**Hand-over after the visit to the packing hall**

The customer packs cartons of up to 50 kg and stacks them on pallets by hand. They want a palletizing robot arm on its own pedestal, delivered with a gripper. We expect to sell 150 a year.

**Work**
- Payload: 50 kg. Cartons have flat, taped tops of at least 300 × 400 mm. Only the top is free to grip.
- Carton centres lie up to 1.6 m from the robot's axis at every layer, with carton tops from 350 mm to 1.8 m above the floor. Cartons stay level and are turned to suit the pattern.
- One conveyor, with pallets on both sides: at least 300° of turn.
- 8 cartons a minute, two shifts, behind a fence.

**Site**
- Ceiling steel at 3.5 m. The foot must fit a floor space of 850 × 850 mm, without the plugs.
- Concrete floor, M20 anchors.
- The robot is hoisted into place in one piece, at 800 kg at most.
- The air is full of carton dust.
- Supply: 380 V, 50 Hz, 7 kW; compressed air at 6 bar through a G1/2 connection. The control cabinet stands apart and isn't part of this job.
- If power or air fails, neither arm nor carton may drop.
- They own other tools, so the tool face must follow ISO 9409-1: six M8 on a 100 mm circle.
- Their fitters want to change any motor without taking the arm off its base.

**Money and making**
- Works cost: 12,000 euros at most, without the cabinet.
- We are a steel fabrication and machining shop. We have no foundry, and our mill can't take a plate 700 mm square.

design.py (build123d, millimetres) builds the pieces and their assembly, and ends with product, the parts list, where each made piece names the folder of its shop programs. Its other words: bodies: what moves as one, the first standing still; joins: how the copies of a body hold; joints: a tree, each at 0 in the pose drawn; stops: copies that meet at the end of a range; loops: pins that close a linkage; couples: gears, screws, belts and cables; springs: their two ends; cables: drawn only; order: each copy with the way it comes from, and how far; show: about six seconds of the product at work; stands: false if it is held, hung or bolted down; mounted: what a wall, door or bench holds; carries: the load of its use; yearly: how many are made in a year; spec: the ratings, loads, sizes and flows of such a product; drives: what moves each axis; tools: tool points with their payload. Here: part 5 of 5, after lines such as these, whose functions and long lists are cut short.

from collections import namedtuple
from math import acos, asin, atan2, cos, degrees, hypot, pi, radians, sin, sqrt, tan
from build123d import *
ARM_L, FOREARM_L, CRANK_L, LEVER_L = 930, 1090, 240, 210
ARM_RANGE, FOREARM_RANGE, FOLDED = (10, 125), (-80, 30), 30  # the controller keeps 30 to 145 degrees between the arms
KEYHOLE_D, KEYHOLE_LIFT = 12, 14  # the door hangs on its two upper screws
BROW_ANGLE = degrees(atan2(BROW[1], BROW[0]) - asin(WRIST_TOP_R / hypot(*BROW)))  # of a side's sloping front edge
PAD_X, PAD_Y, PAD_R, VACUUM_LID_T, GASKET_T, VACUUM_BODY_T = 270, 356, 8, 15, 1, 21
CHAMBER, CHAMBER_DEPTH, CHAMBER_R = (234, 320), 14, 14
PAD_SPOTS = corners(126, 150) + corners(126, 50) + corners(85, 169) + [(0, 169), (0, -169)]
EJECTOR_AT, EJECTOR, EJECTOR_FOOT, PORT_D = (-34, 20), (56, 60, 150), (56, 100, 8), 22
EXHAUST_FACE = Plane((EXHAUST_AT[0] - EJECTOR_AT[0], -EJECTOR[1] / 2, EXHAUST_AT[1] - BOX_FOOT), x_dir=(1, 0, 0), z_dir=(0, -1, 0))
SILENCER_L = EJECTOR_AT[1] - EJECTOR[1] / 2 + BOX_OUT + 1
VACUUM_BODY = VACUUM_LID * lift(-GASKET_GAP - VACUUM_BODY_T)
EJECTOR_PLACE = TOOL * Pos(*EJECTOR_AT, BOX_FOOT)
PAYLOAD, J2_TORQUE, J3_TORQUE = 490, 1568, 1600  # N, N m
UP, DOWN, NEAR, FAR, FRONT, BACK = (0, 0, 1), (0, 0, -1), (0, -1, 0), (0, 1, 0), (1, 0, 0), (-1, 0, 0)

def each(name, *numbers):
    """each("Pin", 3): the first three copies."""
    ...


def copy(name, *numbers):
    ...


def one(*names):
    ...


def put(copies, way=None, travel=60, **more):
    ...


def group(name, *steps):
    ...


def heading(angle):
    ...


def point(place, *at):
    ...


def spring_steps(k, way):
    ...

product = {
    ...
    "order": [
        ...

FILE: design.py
        *spring_steps(1, NEAR), *spring_steps(2, FAR), put(each("Eye bolt", 2), UP, 30),
        group("housing", put(one("Housing far side")), put(one("Housing top"), NEAR), put(one("Housing back"), BACK), put(one("Housing skirt"), FRONT), put(copy("Housing skirt", 2), NEAR, 200),
              put(one("Housing near side"), NEAR), put(one("Housing ledge"), NEAR), put(copy("Housing ledge", 2), FAR), put(one("Housing gusset"), NEAR), put(copy("Housing gusset", 2), FAR),
              put(one("Tool spigot"), UP, 20), put(one("Pad rail"), NEAR), put(copy("Pad rail", 2), FAR),
              put(each("Rail washer", 2), NEAR, 10), put(copy("Rail washer", 3, 4), FAR, 10), put(each("Rail lock screw", 2), NEAR, 35), put(copy("Rail lock screw", 3, 4), FAR, 35)),
        put(["@housing"], DOWN), put(each("Tool screw", 6), DOWN, 30),
        group("vacuum lid", put(one("Vacuum lid")), put(one("Port O-ring"), UP), put(one("Ejector"), UP), put(each("Ejector screw", 4), UP, 20),
              put(one("Vacuum valve"), UP), put(each("Valve screw", 2), UP, 50), put(one("Vacuum switch"), FRONT, 20)),
        put(["@vacuum lid"], DOWN, 230), put(each("Rail screw seal", 4), DOWN, 10), put(each("Rail screw", 4), DOWN, 35), put(one("Silencer"), NEAR, 110),
        group("pad", put(one("Vacuum body")), put(one("Foam pad"), DOWN), put(one("Vacuum gasket"), UP)), put(["@pad"], DOWN),
        *({"put": [f"Pad screw-{k}" for k, (_, y) in enumerate(PAD_SPOTS, 1) if s * y > 0], "path": [[0, 0, 30], [0, s * 200, 0]]} for s in (-1, 1)),
        group("cover", put(one("Housing cover")), put(copy("Housing gusset", 3), FRONT), put(each("Cover nut", 3), FAR, 10), put(one("Hose inlet", "Tool socket"), FRONT, 25), put(one("Hose inlet nut", "Tool socket nut"), BACK, 25),
              put(one("Lead clip screw"), FRONT, 15), put(one("Lead clip"), BACK, 15), put(one("Lead clip nut"), BACK, 15)),
        put(each("Gripper plug", 2), FRONT, 15), put(["@cover"], FRONT), put(each("Cover screw", 3), NEAR, 15), put(copy("Cover screw", 4, 5, 6), FAR, 15),
        # The ready-made leads are drawn up through J1 here, the largest plug first, and the reducers are greased; neither is a step
        put(one("Large plug", "Middle plug", "Brake plug") + copy("Small plug", 2, 3), DOWN, 15), put(one("Tool plug"), FRONT, 15),
        *(step for k, way in enumerate((NEAR, FAR, DOWN), 1) for step in (put(copy("Cable clip", k), way, 10), put(copy("Clip screw", 2 * k - 1, 2 * k), way, 15))),
        put(one("Hose clip"), heading(BROW_ANGLE - 90), 40), put(one("Hose clip screw"), heading(BROW_ANGLE - 90), 15),
        put(one("Loop sleeve", "Rod wrap", "Hose sleeve") + each("Short sleeve", 2), in_place="wound"), put(one("Slack sleeve"), in_place="wound"), put(each("Wrap tie", 3) + each("Rod tie", 4) + each("Loop tie", 3), in_place="tied"),
        *({"put": one(name), "path": [[0, 0, 220], [-120, 0, 0]]} for name in ("Earth terminal", "Earth screw")),
        put(one("Power socket", "Signal socket", "Air inlet", "Encoder battery"), BACK, 40), put(each("Panel screw", 10), BACK, 15), {"put": one("Air inlet nut"), "path": [[40, 0, 0], [0, 80, 220], [-140, 0, 0]]},
        group("door", put(one("Service door")), put(one("Door handle"), BACK), put(each("Handle screw", 2), FRONT, 15)),
        put(each("Door screw", 2), BACK, 15), {"put": ["@door"], "path": [[0, 0, KEYHOLE_LIFT], [-60, 0, 0]]}, put(copy("Door screw", 3, 4, 5, 6), BACK, 15),
    ],
    # One cycle: down to the conveyor, lift the carton, swing over the pallet while turning it, set it down, and return
    "show": [
        {"move": {"J1": -75, "J2": 18, "J3": 20}, "seconds": 1.1},
        {"move": {"J2": -12, "J3": -24}, "seconds": 0.8},
        {"move": {"J1": 95, "J4": 90}, "seconds": 2.2},
        {"move": {"J2": 36, "J3": 6}, "seconds": 0.9},
        {"move": {"J2": 5, "J3": -20}, "seconds": 0.7},
        {"move": {"J1": 0, "J2": 0, "J3": 0, "J4": 0}, "seconds": 1.3},
    ],
    "stands": False,
    "mounted": one("Pedestal floor"),  # by eight M20 anchors of the site's; it must not run without them
    "carries": [{"on": one("Vacuum body"), "newtons": PAYLOAD}],
    "spec": {
        "grams": 450000 + 230000,
        "volts": 380, "watts": 7000,
        "work": [{"drive": "J2", "by": "motor", "out": "lower rod pin", "travel": ARM_RANGE[1] - ARM_RANGE[0], "newtons": PAYLOAD * ARM_L, "rated": 1000 * J2_TORQUE},
                 {"drive": "J3", "by": "motor", "out": "upper rod pin", "travel": FOREARM_RANGE[1] - FOREARM_RANGE[0], "newtons": PAYLOAD * FOREARM_L, "rated": 1000 * J3_TORQUE}],
        "mates": [["Tool flange-1", "PCD 100"], ["Air inlet-1", "G1/2"]],
        # Suction, 0.6 bar below the room's air, from the pad's chamber through the ejector to its silencer; the restrictors lie before it, and the non-return valve is drawn open
        "flows": [{"of": "air", "bar": 0.6, "in": point(VACUUM_BODY, *EJECTOR_AT, VACUUM_BODY_T - CHAMBER_DEPTH / 2), "out": point(EJECTOR_PLACE * Location(EXHAUST_FACE), 0, 0, SILENCER_L / 2), "bore": 12}],
    },
}
